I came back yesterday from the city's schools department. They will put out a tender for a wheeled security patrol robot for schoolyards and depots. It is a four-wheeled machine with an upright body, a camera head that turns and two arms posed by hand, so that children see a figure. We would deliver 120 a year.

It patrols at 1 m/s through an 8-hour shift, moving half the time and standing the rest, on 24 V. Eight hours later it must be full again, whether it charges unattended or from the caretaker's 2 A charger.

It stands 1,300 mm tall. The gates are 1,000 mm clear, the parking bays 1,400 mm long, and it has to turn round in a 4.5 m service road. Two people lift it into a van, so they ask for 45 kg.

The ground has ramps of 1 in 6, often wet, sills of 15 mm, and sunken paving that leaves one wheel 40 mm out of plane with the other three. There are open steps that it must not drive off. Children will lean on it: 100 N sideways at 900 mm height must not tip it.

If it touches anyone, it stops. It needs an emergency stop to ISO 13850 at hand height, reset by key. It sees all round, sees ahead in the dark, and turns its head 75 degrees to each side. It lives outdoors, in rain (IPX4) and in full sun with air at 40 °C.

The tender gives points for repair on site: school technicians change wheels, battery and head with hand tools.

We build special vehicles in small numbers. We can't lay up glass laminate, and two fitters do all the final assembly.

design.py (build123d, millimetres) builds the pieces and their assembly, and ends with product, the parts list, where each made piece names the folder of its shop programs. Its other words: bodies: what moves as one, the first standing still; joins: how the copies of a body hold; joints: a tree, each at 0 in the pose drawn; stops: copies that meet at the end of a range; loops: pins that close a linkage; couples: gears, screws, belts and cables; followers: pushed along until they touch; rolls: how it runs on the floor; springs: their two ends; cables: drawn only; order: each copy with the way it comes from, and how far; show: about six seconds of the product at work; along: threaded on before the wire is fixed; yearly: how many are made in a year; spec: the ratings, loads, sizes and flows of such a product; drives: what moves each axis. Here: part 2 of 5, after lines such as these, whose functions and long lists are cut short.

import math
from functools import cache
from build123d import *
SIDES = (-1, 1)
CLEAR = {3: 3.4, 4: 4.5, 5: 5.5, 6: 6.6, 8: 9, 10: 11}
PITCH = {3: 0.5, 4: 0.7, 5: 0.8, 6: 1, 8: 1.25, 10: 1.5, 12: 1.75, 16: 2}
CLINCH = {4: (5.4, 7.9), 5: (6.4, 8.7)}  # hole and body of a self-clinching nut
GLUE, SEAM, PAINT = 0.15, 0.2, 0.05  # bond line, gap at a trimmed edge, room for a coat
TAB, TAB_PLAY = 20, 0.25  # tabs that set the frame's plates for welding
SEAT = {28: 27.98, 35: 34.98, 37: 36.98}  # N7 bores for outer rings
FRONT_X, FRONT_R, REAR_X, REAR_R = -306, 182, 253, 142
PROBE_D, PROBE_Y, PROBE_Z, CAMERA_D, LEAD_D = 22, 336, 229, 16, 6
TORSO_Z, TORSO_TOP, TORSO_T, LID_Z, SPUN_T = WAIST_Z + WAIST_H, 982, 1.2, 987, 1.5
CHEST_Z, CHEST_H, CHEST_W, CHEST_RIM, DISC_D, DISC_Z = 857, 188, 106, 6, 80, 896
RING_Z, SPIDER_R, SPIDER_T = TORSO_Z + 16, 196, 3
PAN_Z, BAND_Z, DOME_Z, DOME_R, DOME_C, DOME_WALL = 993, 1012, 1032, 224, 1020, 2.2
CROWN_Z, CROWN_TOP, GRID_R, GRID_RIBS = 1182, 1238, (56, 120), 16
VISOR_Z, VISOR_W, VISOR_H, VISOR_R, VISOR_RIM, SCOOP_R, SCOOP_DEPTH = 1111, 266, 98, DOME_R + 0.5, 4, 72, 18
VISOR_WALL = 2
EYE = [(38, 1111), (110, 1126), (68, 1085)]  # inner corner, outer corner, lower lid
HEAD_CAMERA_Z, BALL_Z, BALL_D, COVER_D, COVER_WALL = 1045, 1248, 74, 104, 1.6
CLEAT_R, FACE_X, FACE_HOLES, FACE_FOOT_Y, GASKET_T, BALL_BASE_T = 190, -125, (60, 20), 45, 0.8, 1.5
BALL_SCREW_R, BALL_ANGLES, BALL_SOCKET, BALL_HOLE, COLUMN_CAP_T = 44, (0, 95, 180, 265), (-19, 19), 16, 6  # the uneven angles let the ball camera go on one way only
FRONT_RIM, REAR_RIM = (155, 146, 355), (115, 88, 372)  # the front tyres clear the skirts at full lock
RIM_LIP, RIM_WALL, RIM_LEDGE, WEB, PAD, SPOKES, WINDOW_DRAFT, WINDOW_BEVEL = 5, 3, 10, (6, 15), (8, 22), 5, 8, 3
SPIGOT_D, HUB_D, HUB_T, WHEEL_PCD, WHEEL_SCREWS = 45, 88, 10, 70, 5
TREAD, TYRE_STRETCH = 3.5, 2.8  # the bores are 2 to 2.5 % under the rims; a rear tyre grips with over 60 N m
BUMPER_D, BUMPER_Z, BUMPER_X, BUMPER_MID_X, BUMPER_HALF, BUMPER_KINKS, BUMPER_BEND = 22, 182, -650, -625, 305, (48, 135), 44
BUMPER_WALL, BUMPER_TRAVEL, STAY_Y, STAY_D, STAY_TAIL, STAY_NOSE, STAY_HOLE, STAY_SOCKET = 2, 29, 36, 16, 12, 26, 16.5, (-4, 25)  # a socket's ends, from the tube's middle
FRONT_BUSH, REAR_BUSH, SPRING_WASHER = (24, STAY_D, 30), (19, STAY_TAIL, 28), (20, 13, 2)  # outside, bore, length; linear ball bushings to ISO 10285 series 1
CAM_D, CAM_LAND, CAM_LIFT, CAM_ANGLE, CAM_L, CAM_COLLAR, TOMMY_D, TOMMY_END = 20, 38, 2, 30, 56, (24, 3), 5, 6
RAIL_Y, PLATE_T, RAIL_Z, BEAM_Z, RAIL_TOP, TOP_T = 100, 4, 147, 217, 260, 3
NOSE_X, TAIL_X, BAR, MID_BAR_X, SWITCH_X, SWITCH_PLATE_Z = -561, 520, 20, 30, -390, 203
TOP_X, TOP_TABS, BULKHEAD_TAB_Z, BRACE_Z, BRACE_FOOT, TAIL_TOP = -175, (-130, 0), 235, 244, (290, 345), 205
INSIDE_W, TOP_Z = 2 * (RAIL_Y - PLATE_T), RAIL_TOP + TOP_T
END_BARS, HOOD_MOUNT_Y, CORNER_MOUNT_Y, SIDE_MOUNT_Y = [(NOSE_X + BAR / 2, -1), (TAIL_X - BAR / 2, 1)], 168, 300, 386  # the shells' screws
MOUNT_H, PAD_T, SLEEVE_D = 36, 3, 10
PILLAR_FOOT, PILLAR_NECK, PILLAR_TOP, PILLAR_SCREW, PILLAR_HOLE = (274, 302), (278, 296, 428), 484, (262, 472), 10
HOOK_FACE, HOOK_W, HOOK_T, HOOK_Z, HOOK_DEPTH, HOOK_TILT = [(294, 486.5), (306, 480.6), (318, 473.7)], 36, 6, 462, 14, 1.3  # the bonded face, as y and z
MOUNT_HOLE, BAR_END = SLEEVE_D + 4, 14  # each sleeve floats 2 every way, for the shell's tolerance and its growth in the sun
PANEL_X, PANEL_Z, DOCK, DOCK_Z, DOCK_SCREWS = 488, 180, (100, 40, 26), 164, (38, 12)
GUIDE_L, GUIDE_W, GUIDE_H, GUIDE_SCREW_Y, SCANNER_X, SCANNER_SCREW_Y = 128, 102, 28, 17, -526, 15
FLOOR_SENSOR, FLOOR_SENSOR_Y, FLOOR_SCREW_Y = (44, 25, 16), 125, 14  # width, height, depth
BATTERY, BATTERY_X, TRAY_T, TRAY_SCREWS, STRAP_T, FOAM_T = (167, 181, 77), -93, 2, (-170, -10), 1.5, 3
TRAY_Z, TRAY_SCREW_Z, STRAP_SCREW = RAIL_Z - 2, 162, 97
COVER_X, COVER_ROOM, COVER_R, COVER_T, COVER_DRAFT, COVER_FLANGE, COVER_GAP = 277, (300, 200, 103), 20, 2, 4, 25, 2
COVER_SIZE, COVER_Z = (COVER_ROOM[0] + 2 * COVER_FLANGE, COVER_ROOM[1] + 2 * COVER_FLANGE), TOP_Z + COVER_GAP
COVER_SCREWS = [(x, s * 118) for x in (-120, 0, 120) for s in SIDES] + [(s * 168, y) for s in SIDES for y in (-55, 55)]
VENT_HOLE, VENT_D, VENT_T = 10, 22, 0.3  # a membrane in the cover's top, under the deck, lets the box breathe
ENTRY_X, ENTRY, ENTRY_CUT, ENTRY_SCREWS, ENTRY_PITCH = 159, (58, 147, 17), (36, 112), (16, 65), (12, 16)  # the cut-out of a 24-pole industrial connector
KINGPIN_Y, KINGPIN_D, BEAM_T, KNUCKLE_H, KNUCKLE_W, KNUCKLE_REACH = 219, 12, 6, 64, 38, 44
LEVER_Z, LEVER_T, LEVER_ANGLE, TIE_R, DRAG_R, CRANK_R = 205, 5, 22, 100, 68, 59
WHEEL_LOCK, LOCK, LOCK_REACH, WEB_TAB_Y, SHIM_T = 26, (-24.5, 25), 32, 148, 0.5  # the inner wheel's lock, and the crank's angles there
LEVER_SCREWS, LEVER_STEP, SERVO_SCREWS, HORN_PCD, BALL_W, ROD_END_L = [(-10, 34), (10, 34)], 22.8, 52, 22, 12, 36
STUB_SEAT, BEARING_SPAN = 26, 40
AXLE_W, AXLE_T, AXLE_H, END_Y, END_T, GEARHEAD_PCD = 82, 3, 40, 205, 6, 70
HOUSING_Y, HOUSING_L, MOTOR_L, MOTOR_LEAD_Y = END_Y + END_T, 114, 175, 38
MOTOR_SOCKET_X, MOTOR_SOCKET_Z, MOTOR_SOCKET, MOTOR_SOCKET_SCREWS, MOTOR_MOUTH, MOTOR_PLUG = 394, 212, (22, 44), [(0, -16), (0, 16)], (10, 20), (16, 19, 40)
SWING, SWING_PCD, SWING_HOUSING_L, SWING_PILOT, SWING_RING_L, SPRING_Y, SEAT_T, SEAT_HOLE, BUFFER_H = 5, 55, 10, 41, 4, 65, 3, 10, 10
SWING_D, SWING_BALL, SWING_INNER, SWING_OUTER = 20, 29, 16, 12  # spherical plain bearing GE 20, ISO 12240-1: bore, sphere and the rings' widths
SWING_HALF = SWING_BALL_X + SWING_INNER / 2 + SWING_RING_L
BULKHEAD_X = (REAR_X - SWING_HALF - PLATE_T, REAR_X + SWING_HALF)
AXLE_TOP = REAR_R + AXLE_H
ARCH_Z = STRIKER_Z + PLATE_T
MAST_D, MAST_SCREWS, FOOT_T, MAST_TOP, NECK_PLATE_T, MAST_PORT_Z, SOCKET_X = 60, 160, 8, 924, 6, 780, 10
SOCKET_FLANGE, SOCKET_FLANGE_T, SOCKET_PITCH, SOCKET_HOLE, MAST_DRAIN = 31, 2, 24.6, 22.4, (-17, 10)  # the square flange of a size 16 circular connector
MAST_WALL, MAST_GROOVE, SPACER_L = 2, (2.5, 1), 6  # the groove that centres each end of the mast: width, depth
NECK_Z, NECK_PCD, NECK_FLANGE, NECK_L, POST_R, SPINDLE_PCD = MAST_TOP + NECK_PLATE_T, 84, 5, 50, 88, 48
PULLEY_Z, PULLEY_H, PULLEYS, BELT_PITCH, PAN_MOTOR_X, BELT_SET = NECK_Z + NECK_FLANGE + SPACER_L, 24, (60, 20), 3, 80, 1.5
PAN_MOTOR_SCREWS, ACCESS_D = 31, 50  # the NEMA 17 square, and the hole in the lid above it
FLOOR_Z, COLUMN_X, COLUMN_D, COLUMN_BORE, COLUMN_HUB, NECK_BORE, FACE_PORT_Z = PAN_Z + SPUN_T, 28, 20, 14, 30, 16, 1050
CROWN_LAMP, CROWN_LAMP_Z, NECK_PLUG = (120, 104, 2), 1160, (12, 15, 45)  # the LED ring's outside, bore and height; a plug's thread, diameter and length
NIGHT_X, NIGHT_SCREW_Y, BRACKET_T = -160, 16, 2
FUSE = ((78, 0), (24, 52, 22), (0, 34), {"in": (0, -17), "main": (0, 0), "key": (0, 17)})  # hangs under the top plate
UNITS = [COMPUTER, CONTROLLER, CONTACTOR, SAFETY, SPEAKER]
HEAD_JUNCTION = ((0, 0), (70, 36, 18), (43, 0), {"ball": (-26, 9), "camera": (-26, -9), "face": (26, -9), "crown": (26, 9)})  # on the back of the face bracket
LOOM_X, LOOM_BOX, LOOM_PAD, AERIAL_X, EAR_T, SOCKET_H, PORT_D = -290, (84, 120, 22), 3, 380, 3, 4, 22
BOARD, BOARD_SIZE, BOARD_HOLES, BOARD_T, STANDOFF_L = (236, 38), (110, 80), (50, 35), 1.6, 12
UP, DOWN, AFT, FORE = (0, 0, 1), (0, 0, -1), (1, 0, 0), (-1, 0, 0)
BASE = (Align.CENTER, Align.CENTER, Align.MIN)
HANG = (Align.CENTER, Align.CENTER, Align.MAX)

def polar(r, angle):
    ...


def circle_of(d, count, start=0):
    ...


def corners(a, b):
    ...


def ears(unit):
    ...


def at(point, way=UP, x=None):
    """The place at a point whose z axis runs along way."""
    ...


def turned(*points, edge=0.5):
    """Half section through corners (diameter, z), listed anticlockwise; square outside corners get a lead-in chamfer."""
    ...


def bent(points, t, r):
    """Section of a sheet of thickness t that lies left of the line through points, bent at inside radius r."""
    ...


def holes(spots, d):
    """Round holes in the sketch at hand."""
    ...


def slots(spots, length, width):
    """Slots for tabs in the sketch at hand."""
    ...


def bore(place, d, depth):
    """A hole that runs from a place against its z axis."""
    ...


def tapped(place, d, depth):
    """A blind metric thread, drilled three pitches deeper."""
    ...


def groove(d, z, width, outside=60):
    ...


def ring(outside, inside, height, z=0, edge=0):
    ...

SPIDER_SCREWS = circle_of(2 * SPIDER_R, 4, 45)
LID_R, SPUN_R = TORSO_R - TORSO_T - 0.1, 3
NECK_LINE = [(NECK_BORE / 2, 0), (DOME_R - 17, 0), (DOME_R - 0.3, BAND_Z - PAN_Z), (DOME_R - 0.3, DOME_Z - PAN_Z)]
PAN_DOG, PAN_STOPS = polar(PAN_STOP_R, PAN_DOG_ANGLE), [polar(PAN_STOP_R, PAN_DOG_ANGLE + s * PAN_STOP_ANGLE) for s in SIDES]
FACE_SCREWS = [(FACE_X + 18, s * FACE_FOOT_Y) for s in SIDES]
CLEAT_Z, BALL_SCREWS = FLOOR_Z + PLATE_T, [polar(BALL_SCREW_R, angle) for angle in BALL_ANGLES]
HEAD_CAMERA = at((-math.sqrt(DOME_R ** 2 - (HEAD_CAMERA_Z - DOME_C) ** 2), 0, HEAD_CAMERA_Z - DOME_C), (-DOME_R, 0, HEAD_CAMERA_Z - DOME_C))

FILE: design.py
def make_neck_ring():
    """Spun aluminium pan, the floor of the head."""
    with BuildPart() as p:
        revolve(Plane.XZ * bent(NECK_LINE, SPUN_T, SPUN_R), Axis.Z)
        with Locations(*circle_of(SPINDLE_PCD, 4, 45), PAN_DOG):
            Hole(CLEAR[5] / 2)
        with Locations(*circle_of(2 * CLEAT_R, 4, 45), *FACE_SCREWS):
            Hole(CLEAR[4] / 2)
    return p.part


def ball(r):
    return Solid.make_sphere(r, angle1=-10)


def visor_prism(inset=0):
    with BuildPart() as p:
        with BuildSketch(Plane.YZ.offset(-90)):
            with Locations((0, VISOR_Z - DOME_C)):
                SlotOverall(VISOR_W - 2 * inset, VISOR_H - 2 * inset)
        extrude(amount=-150)
    return p.part


def scoop(deeper=0):
    reach = DOME_R - SCOOP_DEPTH + SCOOP_R
    r, z = polar(reach, math.degrees(math.asin((VISOR_Z - DOME_C) / DOME_R)))
    return Solid.make_torus(r, SCOOP_R + deeper, Plane.XY.offset(z))


def make_dome():
    with BuildPart() as p:
        add(ball(DOME_R))
        add(ball(DOME_R - DOME_WALL), mode=Mode.SUBTRACT)
        split(bisect_by=Plane.XY.offset(DOME_Z + SEAM - DOME_C))
        split(bisect_by=Plane.XY.offset(CROWN_Z - SEAM - DOME_C), keep=Keep.BOTTOM)
        add(visor_prism(), mode=Mode.SUBTRACT)
        bore(HEAD_CAMERA * Pos(0, 0, 2), CAMERA_D, 8)
    return p.part


def make_dome_cleat():
    """Bonded inside the dome, and screwed from below through the neck ring and an arm of the column's foot"""
    with BuildPart() as p:
        with BuildSketch(Plane.XZ):
            Polygon((-8, 0), (12, 0), (30, 18), (30, DOME_Z - CLEAT_Z + 1), (34, DOME_Z - CLEAT_Z + 1), (34, 60), (23, 60), (23, 36), (-8, 14), align=None)
        extrude(amount=12, both=True)
        add(Solid.make_sphere(DOME_R - DOME_WALL - GLUE).rotate(Axis.Z, 90).moved(Pos(-CLEAT_R, 0, DOME_C - CLEAT_Z)), mode=Mode.INTERSECT)
        bore(at((0, 0, 0), DOWN), 5, 11)
    return p.part


def make_visor():
    """Translucent trough that the face board lights; its skin runs unbroken from rim to rim, and its flange is bonded behind the dome's window."""
    with BuildPart() as p:
        add((visor_prism(0.3) & ball(VISOR_R)) - ball(DOME_R - SCOOP_DEPTH - 7))
        add((visor_prism(-6) & ball(DOME_R - DOME_WALL - GLUE)) - ball(DOME_R - DOME_WALL - 2.5) - visor_prism(2))
        add(visor_prism(VISOR_RIM) & scoop(), mode=Mode.SUBTRACT)
        add((visor_prism(VISOR_RIM + 0.5) & ball(VISOR_R - VISOR_WALL)) - scoop(VISOR_WALL), mode=Mode.SUBTRACT)
    return p.part


def eye(side):
    inner, outer, lid = [(side * y, z - DOME_C) for y, z in EYE]
    with BuildPart() as p:
        with BuildSketch(Plane.YZ.offset(-90)):
            with BuildLine():
                ThreePointArc(inner, lid, outer)
                Line(outer, inner)
            make_face()
        extrude(amount=-150)
        add(scoop(-GLUE) & ball(DOME_R), mode=Mode.INTERSECT)
        add(scoop(-5), mode=Mode.SUBTRACT)
    return p.part


def make_left_eye():
    return eye(-1)


def make_right_eye():
    return eye(1)


def crown_form(wall=0):
    return ball(DOME_R - wall).split(Plane.XY.offset(CROWN_TOP - DOME_C - wall), Keep.BOTTOM)


def make_crown():
    with BuildPart() as p:
        add(crown_form())
        add(crown_form(DOME_WALL), mode=Mode.SUBTRACT)
        split(bisect_by=Plane.XY.offset(CROWN_Z - DOME_C))
        with Locations(*BALL_SCREWS):
            Hole(CLEAR[4] / 2)
        with Locations(BALL_SOCKET):
            Hole(BALL_HOLE / 2)
    return p.part


def make_crown_grid():
    """Two rings and their ribs, bonded on the crown where it is left unpainted; the crown lamp shines through them."""
    inner, outer = GRID_R
    with BuildPart() as p:
        with BuildSketch():
            Circle(outer + 2)
            Circle(outer - 3, mode=Mode.SUBTRACT)
            Circle(inner + 2)
            with PolarLocations((inner + outer) / 2, GRID_RIBS, 180 / GRID_RIBS):
                Rectangle(outer - inner, 3.5)
            Circle(inner - 2, mode=Mode.SUBTRACT)
        extrude(amount=DOME_R + 5)
        add(ball(DOME_R + 1.8), mode=Mode.INTERSECT)
        add(ball(DOME_R + GLUE), mode=Mode.SUBTRACT)
        split(bisect_by=Plane.XY.offset(math.sqrt(DOME_R ** 2 - (outer + 0.8) ** 2)))  # a flat to print from
    return p.part


def cover_form(wall=0, foot=BALL_Z - CROWN_TOP - GASKET_T - BALL_BASE_T - GLUE):
    r = COVER_D / 2 - wall
    with BuildPart() as p:
        with BuildSketch(Plane.XZ):
            with BuildLine():
                arc = CenterArc((0, 0), r, 3, 87)
                Polyline(arc @ 1, (0, -foot), (r + foot * math.tan(math.radians(3)), -foot), arc @ 0)
            make_face()
        revolve(axis=Axis.Z)
    return p.part


def make_ball_cover():
    with BuildPart() as p:
        add(cover_form())
        add(cover_form(COVER_WALL), mode=Mode.SUBTRACT)
    return p.part


COLUMN_L = CROWN_TOP - DOME_WALL - FLOOR_Z


def make_head_column():
    """Tube that carries the crown and the ball camera; it stands behind the axis, so that the neck's plug comes straight up"""
    with BuildPart() as p:
        add(ring(COLUMN_D, COLUMN_BORE, COLUMN_L))
    return p.part


def column_hub():
    with Locations((COLUMN_X, 0)):
        Circle(COLUMN_HUB / 2)
    holes([(COLUMN_X, 0)], COLUMN_D + 0.2)


def make_lamp_plate():
    """Welded on the column; it carries and cools the crown lamp"""
    outside, inside, _ = CROWN_LAMP
    with BuildPart() as p:
        with BuildSketch():
            Circle(outside / 2 + 1)
            Circle(inside / 2 - 1, mode=Mode.SUBTRACT)
            with Locations((COLUMN_X, 0)):
                Rectangle(inside / 2 - COLUMN_X, COLUMN_D + 4, align=(Align.MIN, Align.CENTER))
            column_hub()
        extrude(amount=BRACKET_T)
    return p.part


def make_column_foot():
    """Its four arms reach out under the cleats and carry the dome"""
    with BuildPart() as p:
        with BuildSketch():
            with PolarLocations(0, 4, 45):
                Polygon((0, -20), (CLEAT_R + 11, -11), (CLEAT_R + 11, 11), (0, 20), align=None)
            Circle(34)
            column_hub()
            holes([(0, 0)], NECK_BORE)
            holes([*circle_of(SPINDLE_PCD, 4, 45), PAN_DOG], CLEAR[5])
            holes(circle_of(2 * CLEAT_R, 4, 45), CLEAR[4])
        extrude(amount=PLATE_T)
    return p.part


def make_column_cap():
    """Welded on the column and tapped for the ball camera; the head's screws pass between its arms"""
    with BuildPart() as p:
        with BuildSketch():
            for x, y in BALL_SCREWS:
                SlotCenterPoint((x / 2, y / 2), (x, y), 13)
            Circle(COLUMN_HUB / 2)
            Rectangle(COLUMN_X, COLUMN_D, align=(Align.MIN, Align.CENTER))
            column_hub()
            holes(BALL_SCREWS, 4)
        extrude(amount=COLUMN_CAP_T)
    return p.part


FACE_SECTION = ([(0, VISOR_Z - FLOOR_Z + 28), (0, 0), (30, 0)], SPUN_T, 2)


def make_face_bracket():
    """Holds the face board behind the visor, and the head's junction on its back"""
    rise = VISOR_Z - FLOOR_Z
    with BuildPart() as p:
        extrude(Plane.XZ * bent(*FACE_SECTION), amount=FACE_HOLES[0] + 8, both=True)
        for x, y in FACE_SCREWS:
            bore(Pos(x - FACE_X, y, SPUN_T), CLEAR[4], SPUN_T)
        for y, z in corners(*FACE_HOLES):
            bore(at((0, y, rise + z), FORE), 4.2, SPUN_T)
        for y, _ in ears(HEAD_JUNCTION):
            bore(at((0, y, rise), FORE), CLINCH[4][0], SPUN_T)
        bore(at((0, 0, FACE_PORT_Z - FLOOR_Z), FORE), 60, SPUN_T)
    return p.part


def circuit_board(size, screws):
    with BuildPart() as p:
        with BuildSketch():
            RectangleRounded(*size, 3)
            holes(corners(*screws), 3.2)
        extrude(amount=BOARD_T)
    return p.part


FACE_SIZE, FACE_PLUG = (170, 50), (-12, -17)


def make_face_board():
    """Twelve LEDs behind the visor"""
    return circuit_board(FACE_SIZE, FACE_HOLES)


def make_power_board():
    """Resettable fuses, 12 V and 5 V converters, charging switch and MOSFETs, the head's relay, lamp driver and bus"""
    return circuit_board(BOARD_SIZE, BOARD_HOLES)


# ---------------------------------------------------------------- Mast and neck

MAST_Z = TOP_Z + FOOT_T
POST_L = LID_Z - SPUN_T - NECK_Z
SOCKET_SCREWS = [(SOCKET_X + x, y) for x, y in corners(SOCKET_PITCH / 2, SOCKET_PITCH / 2)]
MAST_START, MAST_L = MAST_Z - MAST_GROOVE[1], MAST_TOP - MAST_Z + 2 * MAST_GROOVE[1]


def mast_groove(z):
    width, depth = MAST_GROOVE
    add(ring(MAST_D - MAST_WALL + width, MAST_D - MAST_WALL - width, depth, z), mode=Mode.SUBTRACT)


def make_mast_foot():
    """Tapped for four screws that stay in it as studs, and for the square flange that clocks the tower's socket; the small hole drains the mast."""
    with BuildPart() as p:
        with BuildSketch():
            Circle(56)
            for angle in (45, -45):
                SlotCenterToCenter(MAST_SCREWS * math.sqrt(2), 40, rotation=angle)
            holes([(SOCKET_X, 0)], SOCKET_HOLE)
            holes(SOCKET_SCREWS, 3)
            holes([(MAST_DRAIN[0], 0)], MAST_DRAIN[1])
            holes(corners(MAST_SCREWS / 2, MAST_SCREWS / 2), 8)
        extrude(amount=FOOT_T)
        mast_groove(FOOT_T - MAST_GROOVE[1])
    return p.part


def make_mast():
    with BuildPart() as p:
        add(ring(MAST_D, MAST_D - 2 * MAST_WALL, MAST_L))
        bore(at((MAST_D / 2, 0, MAST_PORT_Z - MAST_START), AFT), PORT_D, 10)
    return p.part


def make_torso_spider():
    """Welded on the mast; it holds the torso's lower edge against a push or a lean, so that the lid bears weight only."""
    with BuildPart() as p:
        with BuildSketch():
            Circle(MAST_D / 2 + 12)
            for angle in (45, -45):
                SlotCenterToCenter(2 * SPIDER_R, 20, rotation=angle)
            holes([(0, 0)], MAST_D + 0.3)
            holes(SPIDER_SCREWS, CLEAR[6])
        extrude(amount=SPIDER_T)
    return p.part


def make_neck_plate():
    """The pan motor shifts in its wide holes to tension the belt."""
    with BuildPart() as p:
        with BuildSketch():
            Circle(54)
            for angle in (45, -45):
                SlotCenterToCenter(2 * POST_R, 24, rotation=angle)
            with Locations((PAN_MOTOR_X / 2, 0)):
                SlotCenterToCenter(PAN_MOTOR_X, 62)
            holes([(0, 0)], 45.4)
            holes([(PAN_MOTOR_X, 0)], 22 + 2 * BELT_SET)
            holes([(PAN_MOTOR_X + x, y) for x, y in corners(PAN_MOTOR_SCREWS / 2, PAN_MOTOR_SCREWS / 2)], 3 + 2 * BELT_SET)
            holes(circle_of(NECK_PCD, 4, 45), 4)
            holes(circle_of(2 * POST_R, 4, 45), CLEAR[5])
        extrude(amount=NECK_PLATE_T)
        mast_groove(0)
    return p.part


def make_torso_post():
    with BuildPart() as p:
        revolve(turned((0, 0), (12, 0), (12, POST_L), (0, POST_L)), Axis.Z)
        tapped(Pos(0, 0, POST_L), 5, 12)
        tapped(at((0, 0, 0), DOWN), 5, 12)
    return p.part


BRACKET_SECTION = ([(polar(POST_R, 135)[0] + 10, 0), (NIGHT_X, 0), (NIGHT_X, DISC_Z - MAST_TOP - 14)], BRACKET_T, 2)


def make_camera_bracket():
    """Hangs under the two front posts and holds the night camera behind the chest window; z = 0 is its top."""
    (x, y), drop = polar(POST_R, 135), MAST_TOP - DISC_Z
    with BuildPart() as p:
        extrude(Plane.XZ * bent(*BRACKET_SECTION), amount=y + 10, both=True)
        with BuildSketch():
            half = [(x + 10, y + 10), (x - 10, y + 10), (NIGHT_X + 12, 26), (NIGHT_X, 26)]
            Polygon(*half, *[(a, -b) for a, b in half[::-1]], align=None)
            holes([(x, s * y) for s in SIDES], CLEAR[5])
            holes([(x - 36, 0)], 44)
        extrude(amount=-drop - 14, mode=Mode.INTERSECT)
        for offset, d in ((-NIGHT_SCREW_Y, CLEAR[3]), (0, 12), (NIGHT_SCREW_Y, CLEAR[3])):
            bore(at((NIGHT_X, offset, -drop), FORE), d, BRACKET_T)
    return p.part


def make_neck_housing():
    """Seats for two 6805 bearings; z = 0 is the underside of the flange."""
    low = NECK_FLANGE - NECK_L
    with BuildPart() as p:
        revolve(turned((SEAT[37], low), (45, low), (45, 0), (NECK_PCD + 12, 0), (NECK_PCD + 12, NECK_FLANGE), (SEAT[37], NECK_FLANGE), (SEAT[37], NECK_FLANGE - 7),
                       (34, NECK_FLANGE - 7), (34, low + 7), (SEAT[37], low + 7)), Axis.Z)
        with Locations(*circle_of(NECK_PCD, 4, 45)):
            Hole(CLEAR[4] / 2)
    return p.part


SPINDLE_SHOULDER, SPINDLE_CLIP = PULLEY_Z + PULLEY_H - PAN_Z, NECK_Z + NECK_FLANGE - NECK_L - PAN_Z


def make_neck_spindle():
    """Hollow, for the head's cables; z = 0 is the face of its flange. The groove takes a DIN 471 ring."""
    with BuildPart() as p:
        revolve(turned((NECK_BORE, SPINDLE_CLIP - 5), (25, SPINDLE_CLIP - 5), (25, SPINDLE_SHOULDER), (31, SPINDLE_SHOULDER), (31, -9), (62, -9), (62, 0), (NECK_BORE, 0)), Axis.Z)
        groove(23.9, SPINDLE_CLIP - 1.3, 1.3)
        with Locations(*circle_of(SPINDLE_PCD, 4, 45)):
            Cylinder(2.5, 9, align=HANG, mode=Mode.SUBTRACT)
    return p.part


# ---------------------------------------------------------------- Frame

def make_rail():
    """Drawn in side view: its y is the height above the floor."""
    notch, fore, aft = RAIL_Z + BAR, REAR_X - SWING_HALF + 4, REAR_X + SWING_HALF - 4
    with BuildPart() as p:
        with BuildSketch():
            Polygon((NOSE_X, notch), (NOSE_X + BAR, notch), (NOSE_X + BAR, RAIL_Z), (MID_BAR_X - BAR / 2 - 0.1, RAIL_Z), (MID_BAR_X - BAR / 2 - 0.1, notch),
                    (MID_BAR_X + BAR / 2 + 0.1, notch), (MID_BAR_X + BAR / 2 + 0.1, RAIL_Z), (fore, RAIL_Z), (fore, ARCH_Z), (aft, ARCH_Z), (aft, RAIL_Z),
                    (TAIL_X - BAR, RAIL_Z), (TAIL_X - BAR, notch), (TAIL_X, notch), (TAIL_X, TAIL_TOP), (COVER_X + COVER_SIZE[0] / 2, RAIL_TOP), (FRONT_X + 44, RAIL_TOP),
                    (FRONT_X + 22, BEAM_Z), (NOSE_X, BEAM_Z), align=None)
            with Locations(*[(x, RAIL_TOP) for x in TOP_TABS]):
                Rectangle(TAB, 2 * TOP_T)
            with Locations((FRONT_X + 79, LEVER_Z + 2)):
                RectangleRounded(76, 44, 10, mode=Mode.SUBTRACT)  # the steering rods pass here
            holes([(x, FRONT_R) for x in (-515, -467, -419)], 40)
            holes([(x, 208) for x in (-130, -45, 80, 152, 358, 430)], 60)
            holes([(x, TRAY_SCREW_Z) for x in TRAY_SCREWS], CLINCH[5][0])
            holes([(MOTOR_SOCKET_X + x, MOTOR_SOCKET_Z + z) for x, z in MOTOR_SOCKET_SCREWS], CLEAR[4])
            slots([(FRONT_X, FRONT_R), (MID_BAR_X, BRACE_Z), *[(x + PLATE_T / 2, BULKHEAD_TAB_Z) for x in BULKHEAD_X]], PLATE_T, TAB)
            slots([(SWITCH_X, SWITCH_PLATE_Z + PLATE_T / 2), (PANEL_X, PANEL_Z + PLATE_T / 2)], TAB, PLATE_T)
        extrude(amount=PLATE_T)
    return p.part


def make_striker():
    """Welded under a rail's arch, where the axle's buffer lands."""
    with BuildPart() as p:
        with BuildSketch():
            RectangleRounded(32, 28, 3)
        extrude(amount=PLATE_T)
    return p.part


def cross_bar(screw_y):
    """Box tube 20 x 20 x 2 along y that carries the shells."""
    with BuildPart() as p:
        with BuildSketch(Plane.XZ):
            Rectangle(BAR, BAR)
            Rectangle(BAR - 4, BAR - 4, mode=Mode.SUBTRACT)
        extrude(amount=screw_y + BAR_END, both=True)
        with Locations(*[(0, s * screw_y) for s in SIDES]):
            Hole(MOUNT_HOLE / 2)
    return p.part


def make_mount_sleeve():
    """A body screw clamps through it, and squeezes its rubber pad from 4 to 3."""
    with BuildPart() as p:
        add(ring(SLEEVE_D, 6.4, BAR + PAD_T))
    return p.part


def end_bar_holes():
    """The level holes of an end bar, as y and diameter: for a hood's sleeves and for the floor sensors."""
    return [(s * y, d) for s in SIDES for y, d in [(HOOD_MOUNT_Y, MOUNT_HOLE)] + [(FLOOR_SENSOR_Y + k * FLOOR_SCREW_Y, CLEAR[4]) for k in SIDES]]


def make_end_bar():
    with BuildPart() as p:
        add(cross_bar(CORNER_MOUNT_Y))
        for y, d in end_bar_holes():
            bore(at((BAR / 2, y, 0), AFT), d, BAR)
    return p.part


def make_mid_bar():
    return cross_bar(SIDE_MOUNT_Y)


def make_mid_brace():
    """Ties the mid bar's overhang to the top of a rail; its pillar carries the hood, and holds the flank's top edge in a fork.
    Cross plates are drawn as seen along the robot: their y is the height above the floor."""
    root, bar, (inner, outer, neck) = TAB / 2 + 2, RAIL_Z + BAR, PILLAR_NECK
    ear, fork, mouth = PILLAR_SCREW[0], HOOK_FACE[1][0], HOOK_T / 2 + 0.3
    with BuildPart() as p:
        with BuildSketch():
            Polygon((RAIL_Y, BRACE_Z - root), (BRACE_FOOT[0], bar), (BRACE_FOOT[1], bar), (BRACE_FOOT[1], bar + 5), (RAIL_Y, BRACE_Z + root), align=None)
            with Locations((RAIL_Y, BRACE_Z)):
                Rectangle(PLATE_T, TAB, align=(Align.MAX, Align.CENTER))
            Polygon((PILLAR_FOOT[0], bar), (PILLAR_FOOT[1], bar), (outer, neck), (fork + 12, neck + 10), (fork + 12, HOOK_Z), (ear + 22, HOOK_Z), (ear + 12, PILLAR_TOP),
                    (ear - 12, PILLAR_TOP), (ear - 12, HOOK_Z), (inner, neck), align=None)
            with Locations((fork, HOOK_Z)):
                Polygon((-mouth, -HOOK_DEPTH - 3), (mouth, -HOOK_DEPTH - 3), (mouth, -3), (mouth + 2, 0), (-mouth - 2, 0), (-mouth, -3), align=None, mode=Mode.SUBTRACT)
            holes([PILLAR_SCREW], PILLAR_HOLE)
        extrude(amount=PLATE_T)
    return p.part


BOARD_PLACE = Pos(*BOARD, RAIL_TOP + STANDOFF_L) * Rot(0, 0, 90)
BOARD_SCREWS = [(BOARD[0] + y, BOARD[1] + x) for x, y in corners(*BOARD_HOLES)]
COVER_NUTS, ENTRY_NUTS = [(COVER_X + x, y) for x, y in COVER_SCREWS], [(ENTRY_X + x, y) for x, y in corners(*ENTRY_SCREWS)]


def make_top_plate():
    """Its wide part is the floor of the electrics' box, and takes their heat."""
    with BuildPart() as p:
        with BuildSketch():
            with Locations((TOP_X, 0)):
                RectangleRounded(COVER_X - TOP_X, 2 * RAIL_Y - 4, 3, align=(Align.MIN, Align.CENTER))
            with Locations((COVER_X, 0)):
                RectangleRounded(*COVER_SIZE, 3)
            slots([(x, s * (RAIL_Y - PLATE_T / 2)) for x in TOP_TABS for s in SIDES], TAB, PLATE_T)
            holes([(0, 0)], 110)
            holes(corners(MAST_SCREWS / 2, MAST_SCREWS / 2), CLEAR[8])
            with Locations((ENTRY_X, 0)):
                RectangleRounded(*ENTRY_CUT, 2, mode=Mode.SUBTRACT)
            holes([(REAR_X, s * SPRING_Y) for s in SIDES], SEAT_HOLE)
            holes([spot for unit in (*UNITS, FUSE) for spot in ears(unit)] + COVER_NUTS + ENTRY_NUTS, CLINCH[4][0])
            holes(BOARD_SCREWS, 4.2)
        extrude(amount=TOP_T)
    return p.part


def make_nose_plate():
    """The bumper's blow ends here, through a rubber buffer in its middle."""
    with BuildPart() as p:
        with BuildSketch():
            with Locations((0, RAIL_Z + 2)):
                Rectangle(2 * RAIL_Y - 4, 54, align=(Align.CENTER, Align.MIN))
            holes([(s * STAY_Y, BUMPER_Z) for s in SIDES], STAY_D + 2)
            holes([(k * GUIDE_SCREW_Y, BUMPER_Z) for k in (-1, 0, 1)], CLEAR[6])
        extrude(amount=PLATE_T)
    return p.part


def shelf(length, spots, d):
    """A level plate between the rails, with a tab in each."""
    with BuildPart() as p:
        with BuildSketch():
            Rectangle(length, INSIDE_W)
            Rectangle(TAB, 2 * RAIL_Y)
            holes(spots, d)
        extrude(amount=PLATE_T)
    return p.part


def make_switch_plate():
    """Holds the M12 bushes of the bumper's switches above the cams."""
    return shelf(32, [(0, s * STAY_Y) for s in SIDES], 12.5)


def make_bulkhead():
    with BuildPart() as p:
        with BuildSketch():
            Polygon((-22, REAR_R - 18), (22, REAR_R - 18), (INSIDE_W / 2, 175), (INSIDE_W / 2, RAIL_TOP), (-INSIDE_W / 2, RAIL_TOP), (-INSIDE_W / 2, 175), align=None)
            with Locations((0, BULKHEAD_TAB_Z)):
                Rectangle(2 * RAIL_Y, TAB)
            holes([(0, REAR_R)], 10.2)
            holes([(s * 48, 210) for s in SIDES], 64)
        extrude(amount=PLATE_T)
    return p.part


def make_service_panel():
    """Under the tail: the rear scanner stands on it."""
    return shelf(48, [(0, s * SCANNER_SCREW_Y) for s in SIDES], CLEAR[4])


def make_tail_plate():
    """Carries the docking contact; the rear scanner looks over it."""
    with BuildPart() as p:
        with BuildSketch():
            with Locations((0, RAIL_Z + 12)):
                Rectangle(2 * RAIL_Y - 4, TAIL_TOP - RAIL_Z - 12, align=(Align.CENTER, Align.MIN))
            holes([(s * DOCK_SCREWS[0], DOCK_Z + DOCK_SCREWS[1]) for s in SIDES], CLINCH[4][0])
        extrude(amount=PLATE_T)
    return p.part


# Sections of folded sheet: line, thickness, inside radius
TRAY_SECTION = ([(RAIL_Y, 28), (RAIL_Y, 0), (-RAIL_Y, 0), (-RAIL_Y, 28)], TRAY_T, 2)
STRAP_LEG, STRAP_TOP, STRAP_TOE = BATTERY[0] / 2 + 0.3, BATTERY[2] + FOAM_T, STRAP_SCREW + 8
STRAP_SECTION = ([(-STRAP_TOE, 0), (-STRAP_LEG, 0), (-STRAP_LEG, STRAP_TOP), (STRAP_LEG, STRAP_TOP), (STRAP_LEG, 0), (STRAP_TOE, 0)], STRAP_T, 1.5)


def make_belly_tray():
    """Carries the battery and comes out downward with it; z = 0 is its floor."""
    with BuildPart() as p:
        extrude(Plane.YZ * bent(*TRAY_SECTION), amount=STRAP_SCREW + 10, both=True)
        for s in SIDES:
            bore(Pos(s * STRAP_SCREW, 0, 0), CLEAR[4], TRAY_T)
            for x in TRAY_SCREWS:
                bore(at((x - BATTERY_X, s * (RAIL_Y + TRAY_T), TRAY_SCREW_Z - TRAY_Z), (0, s, 0)), CLEAR[5], TRAY_T)
    return p.part


def make_battery_strap():
    with BuildPart() as p:
        extrude(Plane.XZ * bent(*STRAP_SECTION), amount=20, both=True)
        for s in SIDES:
            bore(Pos(s * STRAP_SCREW, 0, STRAP_T), CLEAR[4], STRAP_T)
    return p.part


def box_form(wall=0):
    """The room in the electrics' box, with a base below z = 0; with wall, its outside."""
    length, width, height = COVER_ROOM
    with BuildPart() as p:
        with BuildSketch():
            RectangleRounded(length + 2 * wall, width + 2 * wall, COVER_R + wall)
        extrude(amount=height + wall, taper=COVER_DRAFT)
        fillet(p.edges().group_by(Axis.Z)[-1], 10 + wall)
        with Locations((0, 0, wall)):
            Box(*COVER_SIZE, 10, align=HANG)
        fillet(p.faces().filter_by(Axis.Z).sort_by(Axis.Z)[1].inner_wires()[0].edges(), 5 - wall)
    return p.part


def cover_holes():
    return [((x, y, COVER_T), 5) for x, y in COVER_SCREWS] + [((x, 0, COVER_ROOM[2] + COVER_T), d) for x, d in ((AERIAL_X - COVER_X, 10), (0, VENT_HOLE))]


def make_drip_cover():
    """Vacuum-formed hood that shuts the electrics in. Its flange squeezes a foam gasket until it lands on the clinch nuts; z = 0 is the flange's underside."""
    with BuildPart() as p:
        add(box_form(COVER_T))
        add(box_form(), mode=Mode.SUBTRACT)
        split(bisect_by=Plane.XY)
        for spot, d in cover_holes():
            bore(Pos(*spot), d, COVER_T)
    return p.part


# ---------------------------------------------------------------- Bumper

def bumper_corners():
    inner, outer = BUMPER_KINKS
    half = [(BUMPER_X, BUMPER_HALF), (BUMPER_X, outer), (BUMPER_MID_X, inner)]
    return [Vector(x - BUMPER_MID_X, -y, 0) for x, y in half] + [Vector(x - BUMPER_MID_X, y, 0) for x, y in half[::-1]]


def make_bumper():
    """Stainless tube 22 x 2, cranked back in the middle."""
    with BuildPart() as p:
        with BuildLine() as path:
            FilletPolyline(*bumper_corners(), radius=BUMPER_BEND)
        with BuildSketch(Plane(bumper_corners()[0], z_dir=(0, 1, 0))):
            Circle(BUMPER_D / 2)
            Circle(BUMPER_D / 2 - BUMPER_WALL, mode=Mode.SUBTRACT)
        sweep(path=path.line)
        for s in SIDES:
            bore(at((BUMPER_D / 2, s * STAY_Y, 0), AFT), STAY_HOLE, BUMPER_D / 2)
    return p.part


def make_bumper_cap():
    """Rubber ferrule, pushed on the tube; z = 0 is the tube's end."""
    with BuildPart() as p:
        revolve(turned((BUMPER_D - 0.6, -66), (34, -66), (34, -32), (42, -30), (42, 4), (34, 12), (0, 12), (0, 0), (BUMPER_D - 0.6, 0), edge=1), Axis.Z)
    return p.part


STAY_X = BUMPER_MID_X + STAY_SOCKET[1]

GUIDE_DEPTH, WINDOW_R, SPRING_FLOOR, CAM_X = FRONT_BUSH[2] + 2, 3.5, GUIDE_L - REAR_BUSH[2] - 3, NOSE_X + GUIDE_L
BUSH_SEATS = [(outside - 0.02, length + 0.5) for outside, _, length in (FRONT_BUSH, REAR_BUSH)]  # K7 bore, depth
GUIDE_WINDOWS = [((GUIDE_DEPTH + SPRING_FLOOR) / 2, s * STAY_Y, SPRING_FLOOR - GUIDE_DEPTH, 23) for s in SIDES] + [(82, 0, 78, 40)]  # middle, length, width
STAY_SHOULDER, STAY_END, STAY_SEAT, STAY_STOCK = NOSE_X + GUIDE_DEPTH + 1 - STAY_X, CAM_X - STAY_X, 6, 0.4
BUFFER_L = NOSE_X - PLATE_T - BUMPER_MID_X - BUMPER_D / 2 - BUMPER_TRAVEL


def make_stay_socket():
    """Let into the bumper's back and welded all round; the pair is drilled parallel afterwards"""
    with BuildPart() as p:
        add(ring(STAY_D, STAY_TAIL, STAY_SOCKET[1] - STAY_SOCKET[0]))
    return p.part


def stay(stock=0):
    """A stay, with so much grinding stock on the diameters that the balls run on; the washer's seat stays as turned."""
    nose, front, tail = STAY_TAIL - 0.15, STAY_D + stock, STAY_TAIL + stock
    with BuildPart() as p:
        revolve(turned((0, -STAY_NOSE), (nose, -STAY_NOSE), (nose, 0), (front, 0), (front, STAY_SHOULDER), (tail, STAY_SHOULDER), (tail, STAY_END), (8, STAY_END),
                       (8, STAY_END + 13), (6.2, STAY_END + 14), (0, STAY_END + 14)), Axis.Z)
        with Locations((0, 0, STAY_SHOULDER)):
            Cylinder((STAY_TAIL + STAY_STOCK) / 2, STAY_SEAT, align=BASE)
        groove(6.2, STAY_END, 2)
    return p.part


def make_bumper_stay():
    """Hardened and ground, it runs in two ball bushings; its tail carries the spring, and its M8 end the cam. Its nose is set in a socket, up to z = 0,
    with retaining compound that cures while both stays stand in the guide"""
    return stay()


def make_stay_cam():
    """Screwed on a stay with a tommy bar. Its collar keeps the stay in the guide; its cone lifts the switch's plunger, and its land holds that up for the whole stroke"""
    low, foot, (collar, thick) = CAM_D - 2 * CAM_LIFT, CAM_LAND + CAM_LIFT / math.tan(math.radians(CAM_ANGLE)), CAM_COLLAR
    with BuildPart() as p:
        revolve(turned((0, 0), (collar, 0), (collar, thick), (CAM_D, thick), (CAM_D, CAM_LAND), (low, foot), (low, CAM_L), (0, CAM_L)), Axis.Z)
        tapped(at((0, 0, 0), DOWN), 8, 16)
        bore(at((low / 2, 0, CAM_L - TOMMY_END), AFT), TOMMY_D, low)
    return p.part


def make_bumper_guide():
    """Block along +x from the nose plate, with seats for four ball bushings; the springs lie in its windows, and the scanner stands on it"""
    with BuildPart() as p:
        with BuildSketch():
            Rectangle(GUIDE_L, GUIDE_W, align=(Align.MIN, Align.CENTER))
            for x, y, length, width in GUIDE_WINDOWS:
                with Locations((x, y)):
                    RectangleRounded(length, width, WINDOW_R, mode=Mode.SUBTRACT)
            holes([(SCANNER_X - NOSE_X, s * SCANNER_SCREW_Y) for s in SIDES], CLEAR[4])
        extrude(amount=GUIDE_H / 2, both=True)
        for s in SIDES:
            for x, way, shaft, (d, depth) in zip((0, GUIDE_L), (FORE, AFT), (STAY_D, STAY_TAIL), BUSH_SEATS):
                mouth = at((x, s * STAY_Y, 0), way)
                bore(mouth, d, depth)
                bore(mouth, shaft + 1, depth + 6)
                with Locations(mouth):
                    Cone(d / 2, d / 2 + 0.4, 0.4, align=HANG, mode=Mode.SUBTRACT)
        for k in (-1, 0, 1):
            tapped(at((0, k * GUIDE_SCREW_Y, 0), FORE), 6, 18)
    return p.part


# ---------------------------------------------------------------- Steering

def beam_outline():
    SlotCenterToCenter(2 * KINGPIN_Y, 36, rotation=90)
    RectangleRounded(76, 130, 20)
    holes([(0, s * KINGPIN_Y) for s in SIDES], 8.2)
    slots([(0, s * WEB_TAB_Y) for s in SIDES], PLATE_T, TAB)


def make_upper_beam():
    with BuildPart() as p:
        with BuildSketch():
            beam_outline()
            holes([(0, 0)], 36)
            holes(corners(SERVO_SCREWS / 2, SERVO_SCREWS / 2), 4)
        extrude(amount=BEAM_T)
    return p.part


def lock_screw(side):
    """Where the screw stands whose head, 13 across, the knuckle meets at full lock."""
    spot = Vector(KNUCKLE_W / 2 + 6.5, LOCK_REACH).rotate(Axis.Z, -WHEEL_LOCK)
    return spot.X, side * (KINGPIN_Y + spot.Y)


def make_lower_beam():
    with BuildPart() as p:
        with BuildSketch():
            for s in SIDES:
                x, y = lock_screw(s)
                SlotCenterPoint((x / 2, (y + s * (KINGPIN_Y - 8)) / 2), (x, y), 26)
            beam_outline()
            holes([lock_screw(s) for s in SIDES], 8.2)
            holes([(0, 0)], 48)  # the driver reaches the crank's screws here
        extrude(amount=BEAM_T)
    return p.part


def make_beam_web():
    """Stands between the two beams from a rail to the knuckle, and makes one girder of them."""
    length, height = KINGPIN_Y - KNUCKLE_W / 2 - 5 - RAIL_Y, BEAM_Z - RAIL_Z
    with BuildPart() as p:
        with BuildSketch():
            with Locations((RAIL_Y, FRONT_R)):
                Rectangle(length, height, align=(Align.MIN, Align.CENTER))
                Rectangle(2 * PLATE_T, TAB)
            with Locations((WEB_TAB_Y, FRONT_R)):
                Rectangle(TAB, height + 2 * BEAM_T)
                SlotOverall(60, 42, mode=Mode.SUBTRACT)
        extrude(amount=PLATE_T)
    return p.part


def make_knuckle():
    """Seats for two 6001 bearings on the kingpin, a bore for the stub axle toward +y, and a step that clocks the lever."""
    top, step = KNUCKLE_H / 2, LEVER_Z - FRONT_R
    with BuildPart() as p:
        with BuildSketch():
            Circle(KNUCKLE_W / 2)
            Rectangle(KNUCKLE_W, KNUCKLE_REACH, align=(Align.CENTER, Align.MIN))
        extrude(amount=top, both=True)
        with Locations((0, LEVER_STEP, step)):
            Box(KNUCKLE_W, KNUCKLE_REACH, top, align=(Align.CENTER, Align.MIN, Align.MIN), mode=Mode.SUBTRACT)
        Hole(12.5)
        bore(Pos(0, 0, top), SEAT[28], 8)
        bore(at((0, 0, -top), DOWN), SEAT[28], 8)
        bore(at((0, KNUCKLE_REACH, 0), (0, 1, 0)), 20, STUB_SEAT + 2)
        chamfer([e for e in p.edges().filter_by(GeomType.CIRCLE) if e.is_closed and (abs(e.arc_center.Z) > top - 1 or e.arc_center.Y > KNUCKLE_REACH - 1)], 0.4)
        for x, y in LEVER_SCREWS:
            tapped(Pos(x, y, step), 5, 10)
    return p.part


def make_kingpin():
    """It goes in between the welded beams with play, which a shim takes up."""
    length, head = BEAM_Z - RAIL_Z - SHIM_T, KNUCKLE_H + 3
    with BuildPart() as p:
        revolve(turned((0, 0), (KINGPIN_D, 0), (KINGPIN_D, head), (16, head), (16, length), (0, length)), Axis.Z)
        tapped(Pos(0, 0, length), 8, 16)
        tapped(at((0, 0, 0), DOWN), 8, 16)
    return p.part


def spacer(outside, inside, length):
    with BuildPart() as p:
        add(ring(outside, inside, length, edge=0.3))
    return p.part


def make_kingpin_ring():
    return spacer(16, KINGPIN_D + 0.2, 3)


def lever_pin(r):
    """A pin on the right lever, from its kingpin: the lever points at the middle of the rear axle."""
    return polar(r, -LEVER_ANGLE)


def make_steering_lever():
    with BuildPart() as p:
        with BuildSketch() as outline:
            knee = (36, LEVER_SCREWS[0][1])
            for a, b in ((LEVER_SCREWS[0], knee), (knee, lever_pin(DRAG_R)), (lever_pin(DRAG_R), lever_pin(TIE_R))):
                SlotCenterPoint(((a[0] + b[0]) / 2, (a[1] + b[1]) / 2), b, 22)
            holes(LEVER_SCREWS, CLEAR[5])
            holes([lever_pin(DRAG_R), lever_pin(TIE_R)], 8.2)
        extrude(amount=LEVER_T)
    return p.part


def make_steering_crank():
    with BuildPart() as p:
        with BuildSketch():
            Circle(18)
            SlotCenterPoint((CRANK_R / 2, 0), (CRANK_R, 0), 22)
            holes(circle_of(HORN_PCD, 4, 45), CLEAR[4])
            holes([(CRANK_R, 0)], 8.2)
            holes([(0, 0)], 8.2)
        extrude(amount=LEVER_T)
    return p.part


FRONT_HUB_Y = FRONT_RIM[2] - PAD[1]
STUB_SHOULDER = FRONT_HUB_Y - 66 - KINGPIN_Y - KNUCKLE_REACH


def make_stub_axle():
    """Pressed into the knuckle up to z = 0; 6003 journals and an M12 end."""
    end = STUB_SHOULDER + BEARING_SPAN + 19.5
    with BuildPart() as p:
        revolve(turned((0, -STUB_SEAT), (20.06, -STUB_SEAT), (20.06, 0), (25, 0), (25, 2), (22, 2), (22, STUB_SHOULDER), (17, STUB_SHOULDER), (17, end),
                       (12, end), (12, end + 19), (9.6, end + 20.2), (0, end + 20.2)), Axis.Z)
        groove(9.6, end, 3)
    return p.part


def hub_screws():
    with Locations(*circle_of(WHEEL_PCD, WHEEL_SCREWS)):
        Cylinder(3, HUB_T, align=HANG, mode=Mode.SUBTRACT)


def make_front_hub():
    """Seats for two 6003 bearings; z = 0 is the face that the rim lies on."""
    with BuildPart() as p:
        revolve(turned((SEAT[35], -66), (44, -66), (44, -HUB_T), (HUB_D, -HUB_T), (HUB_D, 0), (SPIGOT_D - 0.1, 0), (SPIGOT_D - 0.1, 6), (SEAT[35], 6),
                       (SEAT[35], -16), (31, -16), (31, -56), (SEAT[35], -56)), Axis.Z)
        hub_screws()
    return p.part


def make_bearing_spacer():
    return spacer(22, 17.2, BEARING_SPAN)


# ---------------------------------------------------------------- Rear axle

CHANNEL_SECTION = ([(s * (AXLE_W / 2 - AXLE_T), z) for s, z in ((-1, -36), (-1, AXLE_H - AXLE_T), (1, AXLE_H - AXLE_T), (1, -36))], AXLE_T, 3)


def make_axle_channel():
    """Open below, along y; the origin lies where the wheels' axis crosses the swing shaft."""
    with BuildPart() as p:
        extrude(Plane.XZ * bent(*CHANNEL_SECTION), amount=END_Y, both=True)
        for s in SIDES:
            bore(Pos(0, s * MOTOR_LEAD_Y, AXLE_H), PORT_D, AXLE_T)
            bore(Pos(0, s * SPRING_Y, AXLE_H), SEAT_HOLE, AXLE_T)
            wall = at((s * AXLE_W / 2, 0, 0), (s, 0, 0), DOWN)
            bore(wall, SWING_PILOT + 0.2, AXLE_T)
            for x, y in circle_of(SWING_PCD, 3):
                bore(wall * Pos(x, y), CLEAR[5], AXLE_T)
    return p.part


def make_axle_end():
    """Takes the 50 pilot of a size 60 planetary gearhead."""
    with BuildPart() as p:
        with BuildSketch():
            RectangleRounded(AXLE_W + 6, 2 * AXLE_H + 6, 8)
            holes([(0, 0)], 50.3)
            holes(circle_of(GEARHEAD_PCD, 4, 45), CLEAR[5])
        extrude(amount=END_T)
    return p.part


def make_swing_housing():
    """Seat for one spherical plain bearing, which doesn't mind that the channel's bent wall leans."""
    floor = SWING_HOUSING_L - SWING_OUTER
    with BuildPart() as p:
        revolve(turned((30, floor - 3), (SWING_PILOT, floor - 3), (SWING_PILOT, 0), (66, 0), (66, 5), (44, 5), (44, SWING_HOUSING_L), (SEAT[35], SWING_HOUSING_L),
                       (SEAT[35], floor), (30, floor)), Axis.Z)
        with Locations(*circle_of(SWING_PCD, 3)):
            Hole(CLEAR[5] / 2)
    return p.part


def make_swing_shaft():
    length = 2 * SWING_HALF
    with BuildPart() as p:
        revolve(turned((0, 0), (SWING_D, 0), (SWING_D, length - SWING_RING_L), (26, length - SWING_RING_L), (26, length), (0, length)), Axis.Z)
        tapped(Pos(0, 0, length), 10, 24)
        tapped(at((0, 0, 0), DOWN), 10, 24)
    return p.part


def make_swing_ring():
    """Faced to suit the channel's width, so that nothing is drawn through the bearings, and set with retaining compound."""
    return spacer(26, SWING_D + 0.05, SWING_RING_L)


def make_shaft_ring():
    return spacer(28, 25.2, SPACER_L)


def make_spring_seat():
    with BuildPart() as p:
        revolve(turned((0, -3), (SEAT_HOLE + 0.08, -3), (SEAT_HOLE + 0.08, 0), (28, 0), (28, SEAT_T), (18, SEAT_T), (18, SEAT_T + 8), (0, SEAT_T + 8)), Axis.Z)
    return p.part


def coil(outside, wire, length):
    with BuildPart() as p:
        add(ring(outside, outside - 2 * wire, length))
    return p.part


AXLE_SPRING = (25, 2.5, RAIL_TOP - AXLE_TOP - 2 * SEAT_T)  # outside, wire, fitted length
BUMPER_SPRING = (16, 1.5, NOSE_X + SPRING_FLOOR - STAY_X - STAY_SHOULDER - SPRING_WASHER[2])


def make_axle_spring():
    return coil(*AXLE_SPRING)


def make_bumper_spring():
    return coil(*BUMPER_SPRING)


INNER_BEARING = HOUSING_L - 20 - BEARING_SPAN
REAR_HUB_Y = REAR_RIM[2] - PAD[1]
HUB_NOSE = REAR_HUB_Y - HOUSING_Y - HOUSING_L
SHAFT_END = 20 + BEARING_SPAN + HUB_NOSE + 5.5
KEYS = [(14, -14), (17, SHAFT_END - 15)]  # diameter and middle of each DIN 6885 keyseat, 5 x 16


def make_drive_housing():
    """Centred on the gearhead's pilot; seats for two 6003 bearings."""
    with BuildPart() as p:
        revolve(turned((50.05, 0), (82, 0), (82, 8), (56, 8), (44, 14), (44, HOUSING_L), (SEAT[35], HOUSING_L), (SEAT[35], HOUSING_L - 10), (31, HOUSING_L - 10),
                       (31, INNER_BEARING + 10), (SEAT[35], INNER_BEARING + 10), (SEAT[35], INNER_BEARING - 2), (36, INNER_BEARING - 3), (36, 4), (50.05, 4)), Axis.Z)
        with Locations(*circle_of(GEARHEAD_PCD, 4, 45)):
            Hole(CLEAR[5] / 2)
    return p.part


def make_half_shaft():
    """z = 0 is the collar's face against the inner bearing."""
    with BuildPart() as p:
        revolve(turned((0, -24), (13.97, -24), (13.97, -4), (22, -4), (22, 0), (17, 0), (17, SHAFT_END), (12, SHAFT_END), (12, SHAFT_END + 19),
                       (9.6, SHAFT_END + 20.2), (0, SHAFT_END + 20.2)), Axis.Z)
        groove(9.6, SHAFT_END, 3)
        for d, z in KEYS:
            with BuildSketch(Plane.YZ.offset(d / 2 - 3)):
                with Locations((0, z)):
                    SlotOverall(16, 5, rotation=90)
            extrude(amount=4, mode=Mode.SUBTRACT)
    return p.part


def keyway(d, z0, z1):
    """DIN 6885 keyway, 5 wide."""
    with Locations((0, 0, z0)):
        Box(d / 2 + 2.3, 5, z1 - z0, align=(Align.MIN, Align.CENTER, Align.MIN), mode=Mode.SUBTRACT)


COUPLING_L = INNER_BEARING - 7.4


def make_coupling():
    with BuildPart() as p:
        add(ring(25, 14, COUPLING_L, edge=0.5))
        keyway(14, 0, COUPLING_L)
    return p.part


def make_rear_hub():
    with BuildPart() as p:
        revolve(turned((17.03, -HUB_NOSE), (22.5, -HUB_NOSE), (22.5, 2 - HUB_NOSE), (34, 2 - HUB_NOSE), (34, -HUB_T), (HUB_D, -HUB_T), (HUB_D, 0),
                       (SPIGOT_D - 0.1, 0), (SPIGOT_D - 0.1, 6), (17.03, 6)), Axis.Z)
        keyway(17, -HUB_NOSE, 6)
        hub_screws()
    return p.part


# ---------------------------------------------------------------- Wheels; z = 0 is the outer face

def rim_windows(r, z0, z1):
    """Five round windows with a bevelled mouth, and a slit in each spoke between them; they open toward the outer face."""
    less = (-WEB[1] - z0) * math.tan(math.radians(WINDOW_DRAFT))
    with BuildPart() as p:
        with BuildSketch(Plane.XY.offset(z0)):
            with PolarLocations(0.7 * r, SPOKES, 180 / SPOKES):
                Circle(0.27 * r - less)
            with PolarLocations(0.5 * r + 24, SPOKES):
                SlotOverall(r - 64 - 2 * less, 0.07 * r - 2 * less)
        extrude(amount=z1 - z0, taper=-WINDOW_DRAFT)
        mouth = 0.27 * r + (WEB[1] - WEB[0] - WINDOW_BEVEL) * math.tan(math.radians(WINDOW_DRAFT))
        with Locations(*[(x, y, -WEB[0] - WINDOW_BEVEL - 1) for x, y in circle_of(1.4 * r, SPOKES, 180 / SPOKES)]):
            Cone(mouth - 1, mouth + WINDOW_BEVEL, WINDOW_BEVEL + 1, align=BASE)
    return p.part


def rim(size):
    r, width, _ = size
    lip, seat, barrel = 2 * r, 2 * (r - RIM_LIP), 2 * (r - RIM_LIP - RIM_WALL)
    with BuildPart() as p:
        revolve(turned((SPIGOT_D + 2, -PAD[1]), (HUB_D, -PAD[1]), (HUB_D + 4, -WEB[1]), (barrel - RIM_LEDGE, -WEB[1]), (barrel - RIM_LEDGE, -WEB[1] - 3),
                       (barrel, -WEB[1] - 3), (barrel, -width), (lip, -width), (lip, 5 - width), (seat, 5 - width), (seat, -6), (lip, -6), (lip, -2), (lip - 4, 0), (barrel - 2, 0), (barrel - 6, -WEB[0]),
                       (HUB_D + 2, -WEB[0]), (HUB_D - 2, -PAD[0]), (SPIGOT_D, -PAD[0]), (SPIGOT_D, 1 - PAD[1]), edge=0), Axis.Z)
        add(rim_windows(r, -WEB[1], -WEB[0]) & Solid.make_cylinder(barrel / 2 - 3, width, Plane.XY.offset(-width)), mode=Mode.SUBTRACT)
        with Locations(*circle_of(WHEEL_PCD, WHEEL_SCREWS)):
            Hole(CLEAR[6] / 2)
    return p.part


def make_front_rim():
    return rim(FRONT_RIM)


def make_rear_rim():
    return rim(REAR_RIM)


def tyre(radius, size, blocks):
    """Solid tyre of microcellular polyurethane with three rows of knobs, stretched on between the rim's lips."""
    r, width, _ = size
    mid, base, shoulder, bead = -width / 2, radius - TREAD, radius - 14, r - TYRE_STRETCH

    def knob(z0, z1, r0, r1):
        return Solid.revolve(turned((2 * base - 16, z0), (2 * r0, z0), (2 * r1, z1), (2 * base - 16, z1), edge=0), 250 / blocks, Axis.Z).rotate(Axis.Z, -125 / blocks)

    side = [(bead, -2), (r, -2), (r + 2, 0), (shoulder, 0), (base - 4, -0.09 * width), (base, -0.25 * width)]
    section = [(bead - RIM_LIP, -6), (bead, -6), *side, *[(a, -width - b) for a, b in side[::-1]], (bead, 5 - width), (bead - RIM_LIP, 5 - width)]
    rows = [(knob(mid - 0.17 * width, mid + 0.17 * width, radius, radius), 0), (knob(-0.29 * width, -0.05 * width, radius, radius - 6), 0.5),
            (knob(-0.95 * width, -0.71 * width, radius - 6, radius), 0.5)]
    with BuildPart() as p:
        revolve(Plane.XZ * Face(Wire.make_polygon(section)), Axis.Z)
        add([solid.rotate(Axis.Z, (k + shift) * 360 / blocks) for solid, shift in rows for k in range(blocks)])
    return p.part


def make_front_tyre():
    return tyre(FRONT_R, FRONT_RIM, 32)


def make_rear_tyre():
    return tyre(REAR_R, REAR_RIM, 24)


# ---------------------------------------------------------------- Bought parts

HEADS = {"ISO4762": {3: (5.5, 3, 2.5), 4: (7, 4, 3), 5: (8.5, 5, 4), 6: (10, 6, 5), 8: (13, 8, 6), 10: (16, 10, 8)},
         "ISO7380": {3: (5.7, 1.65, 2), 4: (7.6, 2.2, 2.5), 5: (9.5, 2.75, 3)}}  # diameter, height, key
LOCKNUTS = {4: (7, 3.2, 5), 5: (8, 4.7, 6.2), 6: (10, 5.2, 7), 8: (13, 6.8, 9.2), 12: (18, 10.8, 14.4)}  # across flats, hexagon, height
BEARINGS = {6001: (12, 28, 8), 6003: (17, 35, 10), 6805: (25, 37, 7)}


def lathed(*points, edge=0):
    with BuildPart() as p:
        revolve(turned(*points, edge=edge), Axis.Z)
    return p.part


def hexagon(flats, z, height, mode=Mode.ADD):
    add(Solid.extrude(Face(Wire.make_polygon([(*polar(flats / math.sqrt(3), 60 * k), z) for k in range(6)])), (0, 0, height)), mode=mode)


@cache
def screw(standard, d, length):
    wide, high, key = HEADS[standard][d]
    head = [(wide, high - 0.1 * d), (wide - 0.16 * d, high)] if standard == "ISO4762" else [(wide, 0.15 * high), (0.85 * wide, 0.6 * high), (0.5 * wide, high)]
    with BuildPart() as p:
        revolve(turned((0, -length), (0.76 * d, -length), (d, 0.12 * d - length), (d, 0), (wide, 0), *head, (0, high), edge=0), Axis.Z)
        hexagon(key, 0.45 * high, high, Mode.SUBTRACT)
    return p.part


@cache
def nut(d, flats=None, high=None):
    """A nylon-insert nut, or a plain one of the sizes given."""
    flats, body, high = (flats, high, high) if flats else LOCKNUTS[d]
    with BuildPart() as p:
        hexagon(flats, 0, body)
        Cylinder(0.45 * flats, high, align=BASE)
        Hole(d / 2)
    return p.part


@cache
def washer(outside, inside, thick, z=0):
    return lathed((inside, z), (outside, z), (outside, z + thick), (inside, z + thick))


@cache
def clinch_nut(d):
    shank, body = CLINCH[d]
    return lathed((d, -0.9), (shank, -0.9), (shank, 0), (body, 0), (body, 2), (d, 2))


@cache
def rod(d, length, z=0):
    return lathed((0, z), (d, z), (d, z + length), (0, z + length), edge=0.1 * d)


@cache
def bearing(number):
    """Inner and outer ring; the outer one carries the seals."""
    d, outside, w = BEARINGS[number]
    land, lip = d + 0.32 * (outside - d), outside - 0.32 * (outside - d)
    return (lathed((d, 0.3), (d + 0.6, 0), (land, 0), (land, w), (d + 0.6, w), (d, w - 0.3)),
            lathed((land + 0.1, 0.3), (lip, 0.3), (lip, 0), (outside, 0), (outside, w), (lip, w), (lip, w - 0.3), (land + 0.1, w - 0.3), edge=0.3))


def make_swing_ball():
    with BuildPart() as p:
        Sphere(SWING_BALL / 2)
        Box(40, 40, SWING_INNER, mode=Mode.INTERSECT)
        Hole(SWING_D / 2)
    return p.part


def make_swing_race():
    with BuildPart() as p:
        add(ring(35, SWING_D, SWING_OUTER, -SWING_OUTER / 2, edge=0.3))
        Sphere(SWING_BALL / 2 + 0.03, mode=Mode.SUBTRACT)
    return p.part


def blind(spots, d, depth, z=0, way=UP):
    """The tapped holes of a bought unit, which open toward way."""
    for x, y in spots:
        bore(at((x, y, z), way), d, depth)


def threads(spots, d, depth, z=0, way=UP):
    return [{"male": False, "d": d, "pitch": PITCH[d], "from": [x, y, z], "to": [x, y, z - way[2] * depth]} for x, y in spots]


def stem(d, pitch, start, end):
    return [{"male": True, "d": d, "pitch": pitch, "from": [0, 0, start], "to": [0, 0, end]}]


def plug_thread(d):
    return [{"male": False, "d": d, "pitch": 1, "from": [0, 0, 0], "to": [0, 0, PLUG_THREAD]}]


def make_key():
    with BuildPart() as p:
        with BuildSketch(Plane.YZ):
            SlotOverall(16, 5, rotation=90)
        extrude(amount=5)
    return p.part


def make_drive_motor():
    """Gearhead, motor, brake and encoder behind the flange at z = 0; its short lead leaves along +x, to a plug behind the axle"""
    with BuildPart() as p:
        revolve(turned((0, -MOTOR_L), (54, -MOTOR_L), (54, -135), (57, -135), (57, -72), (60, -72), (60, 0), (50, 0), (50, 9), (14.2, 9), (14.2, 4), (18.2, 4), (18.2, 0), (0, 0)), Axis.Z)
        with BuildSketch():
            RectangleRounded(60, 60, 4)
            Circle(20, mode=Mode.SUBTRACT)
        extrude(amount=-14)
        with Locations(at((20, 0, MOTOR_LEAD_Y - END_Y), AFT)):
            Cylinder(6, 14, align=BASE)
        blind(circle_of(GEARHEAD_PCD, 4, 45), 5, 13)
    return p.part
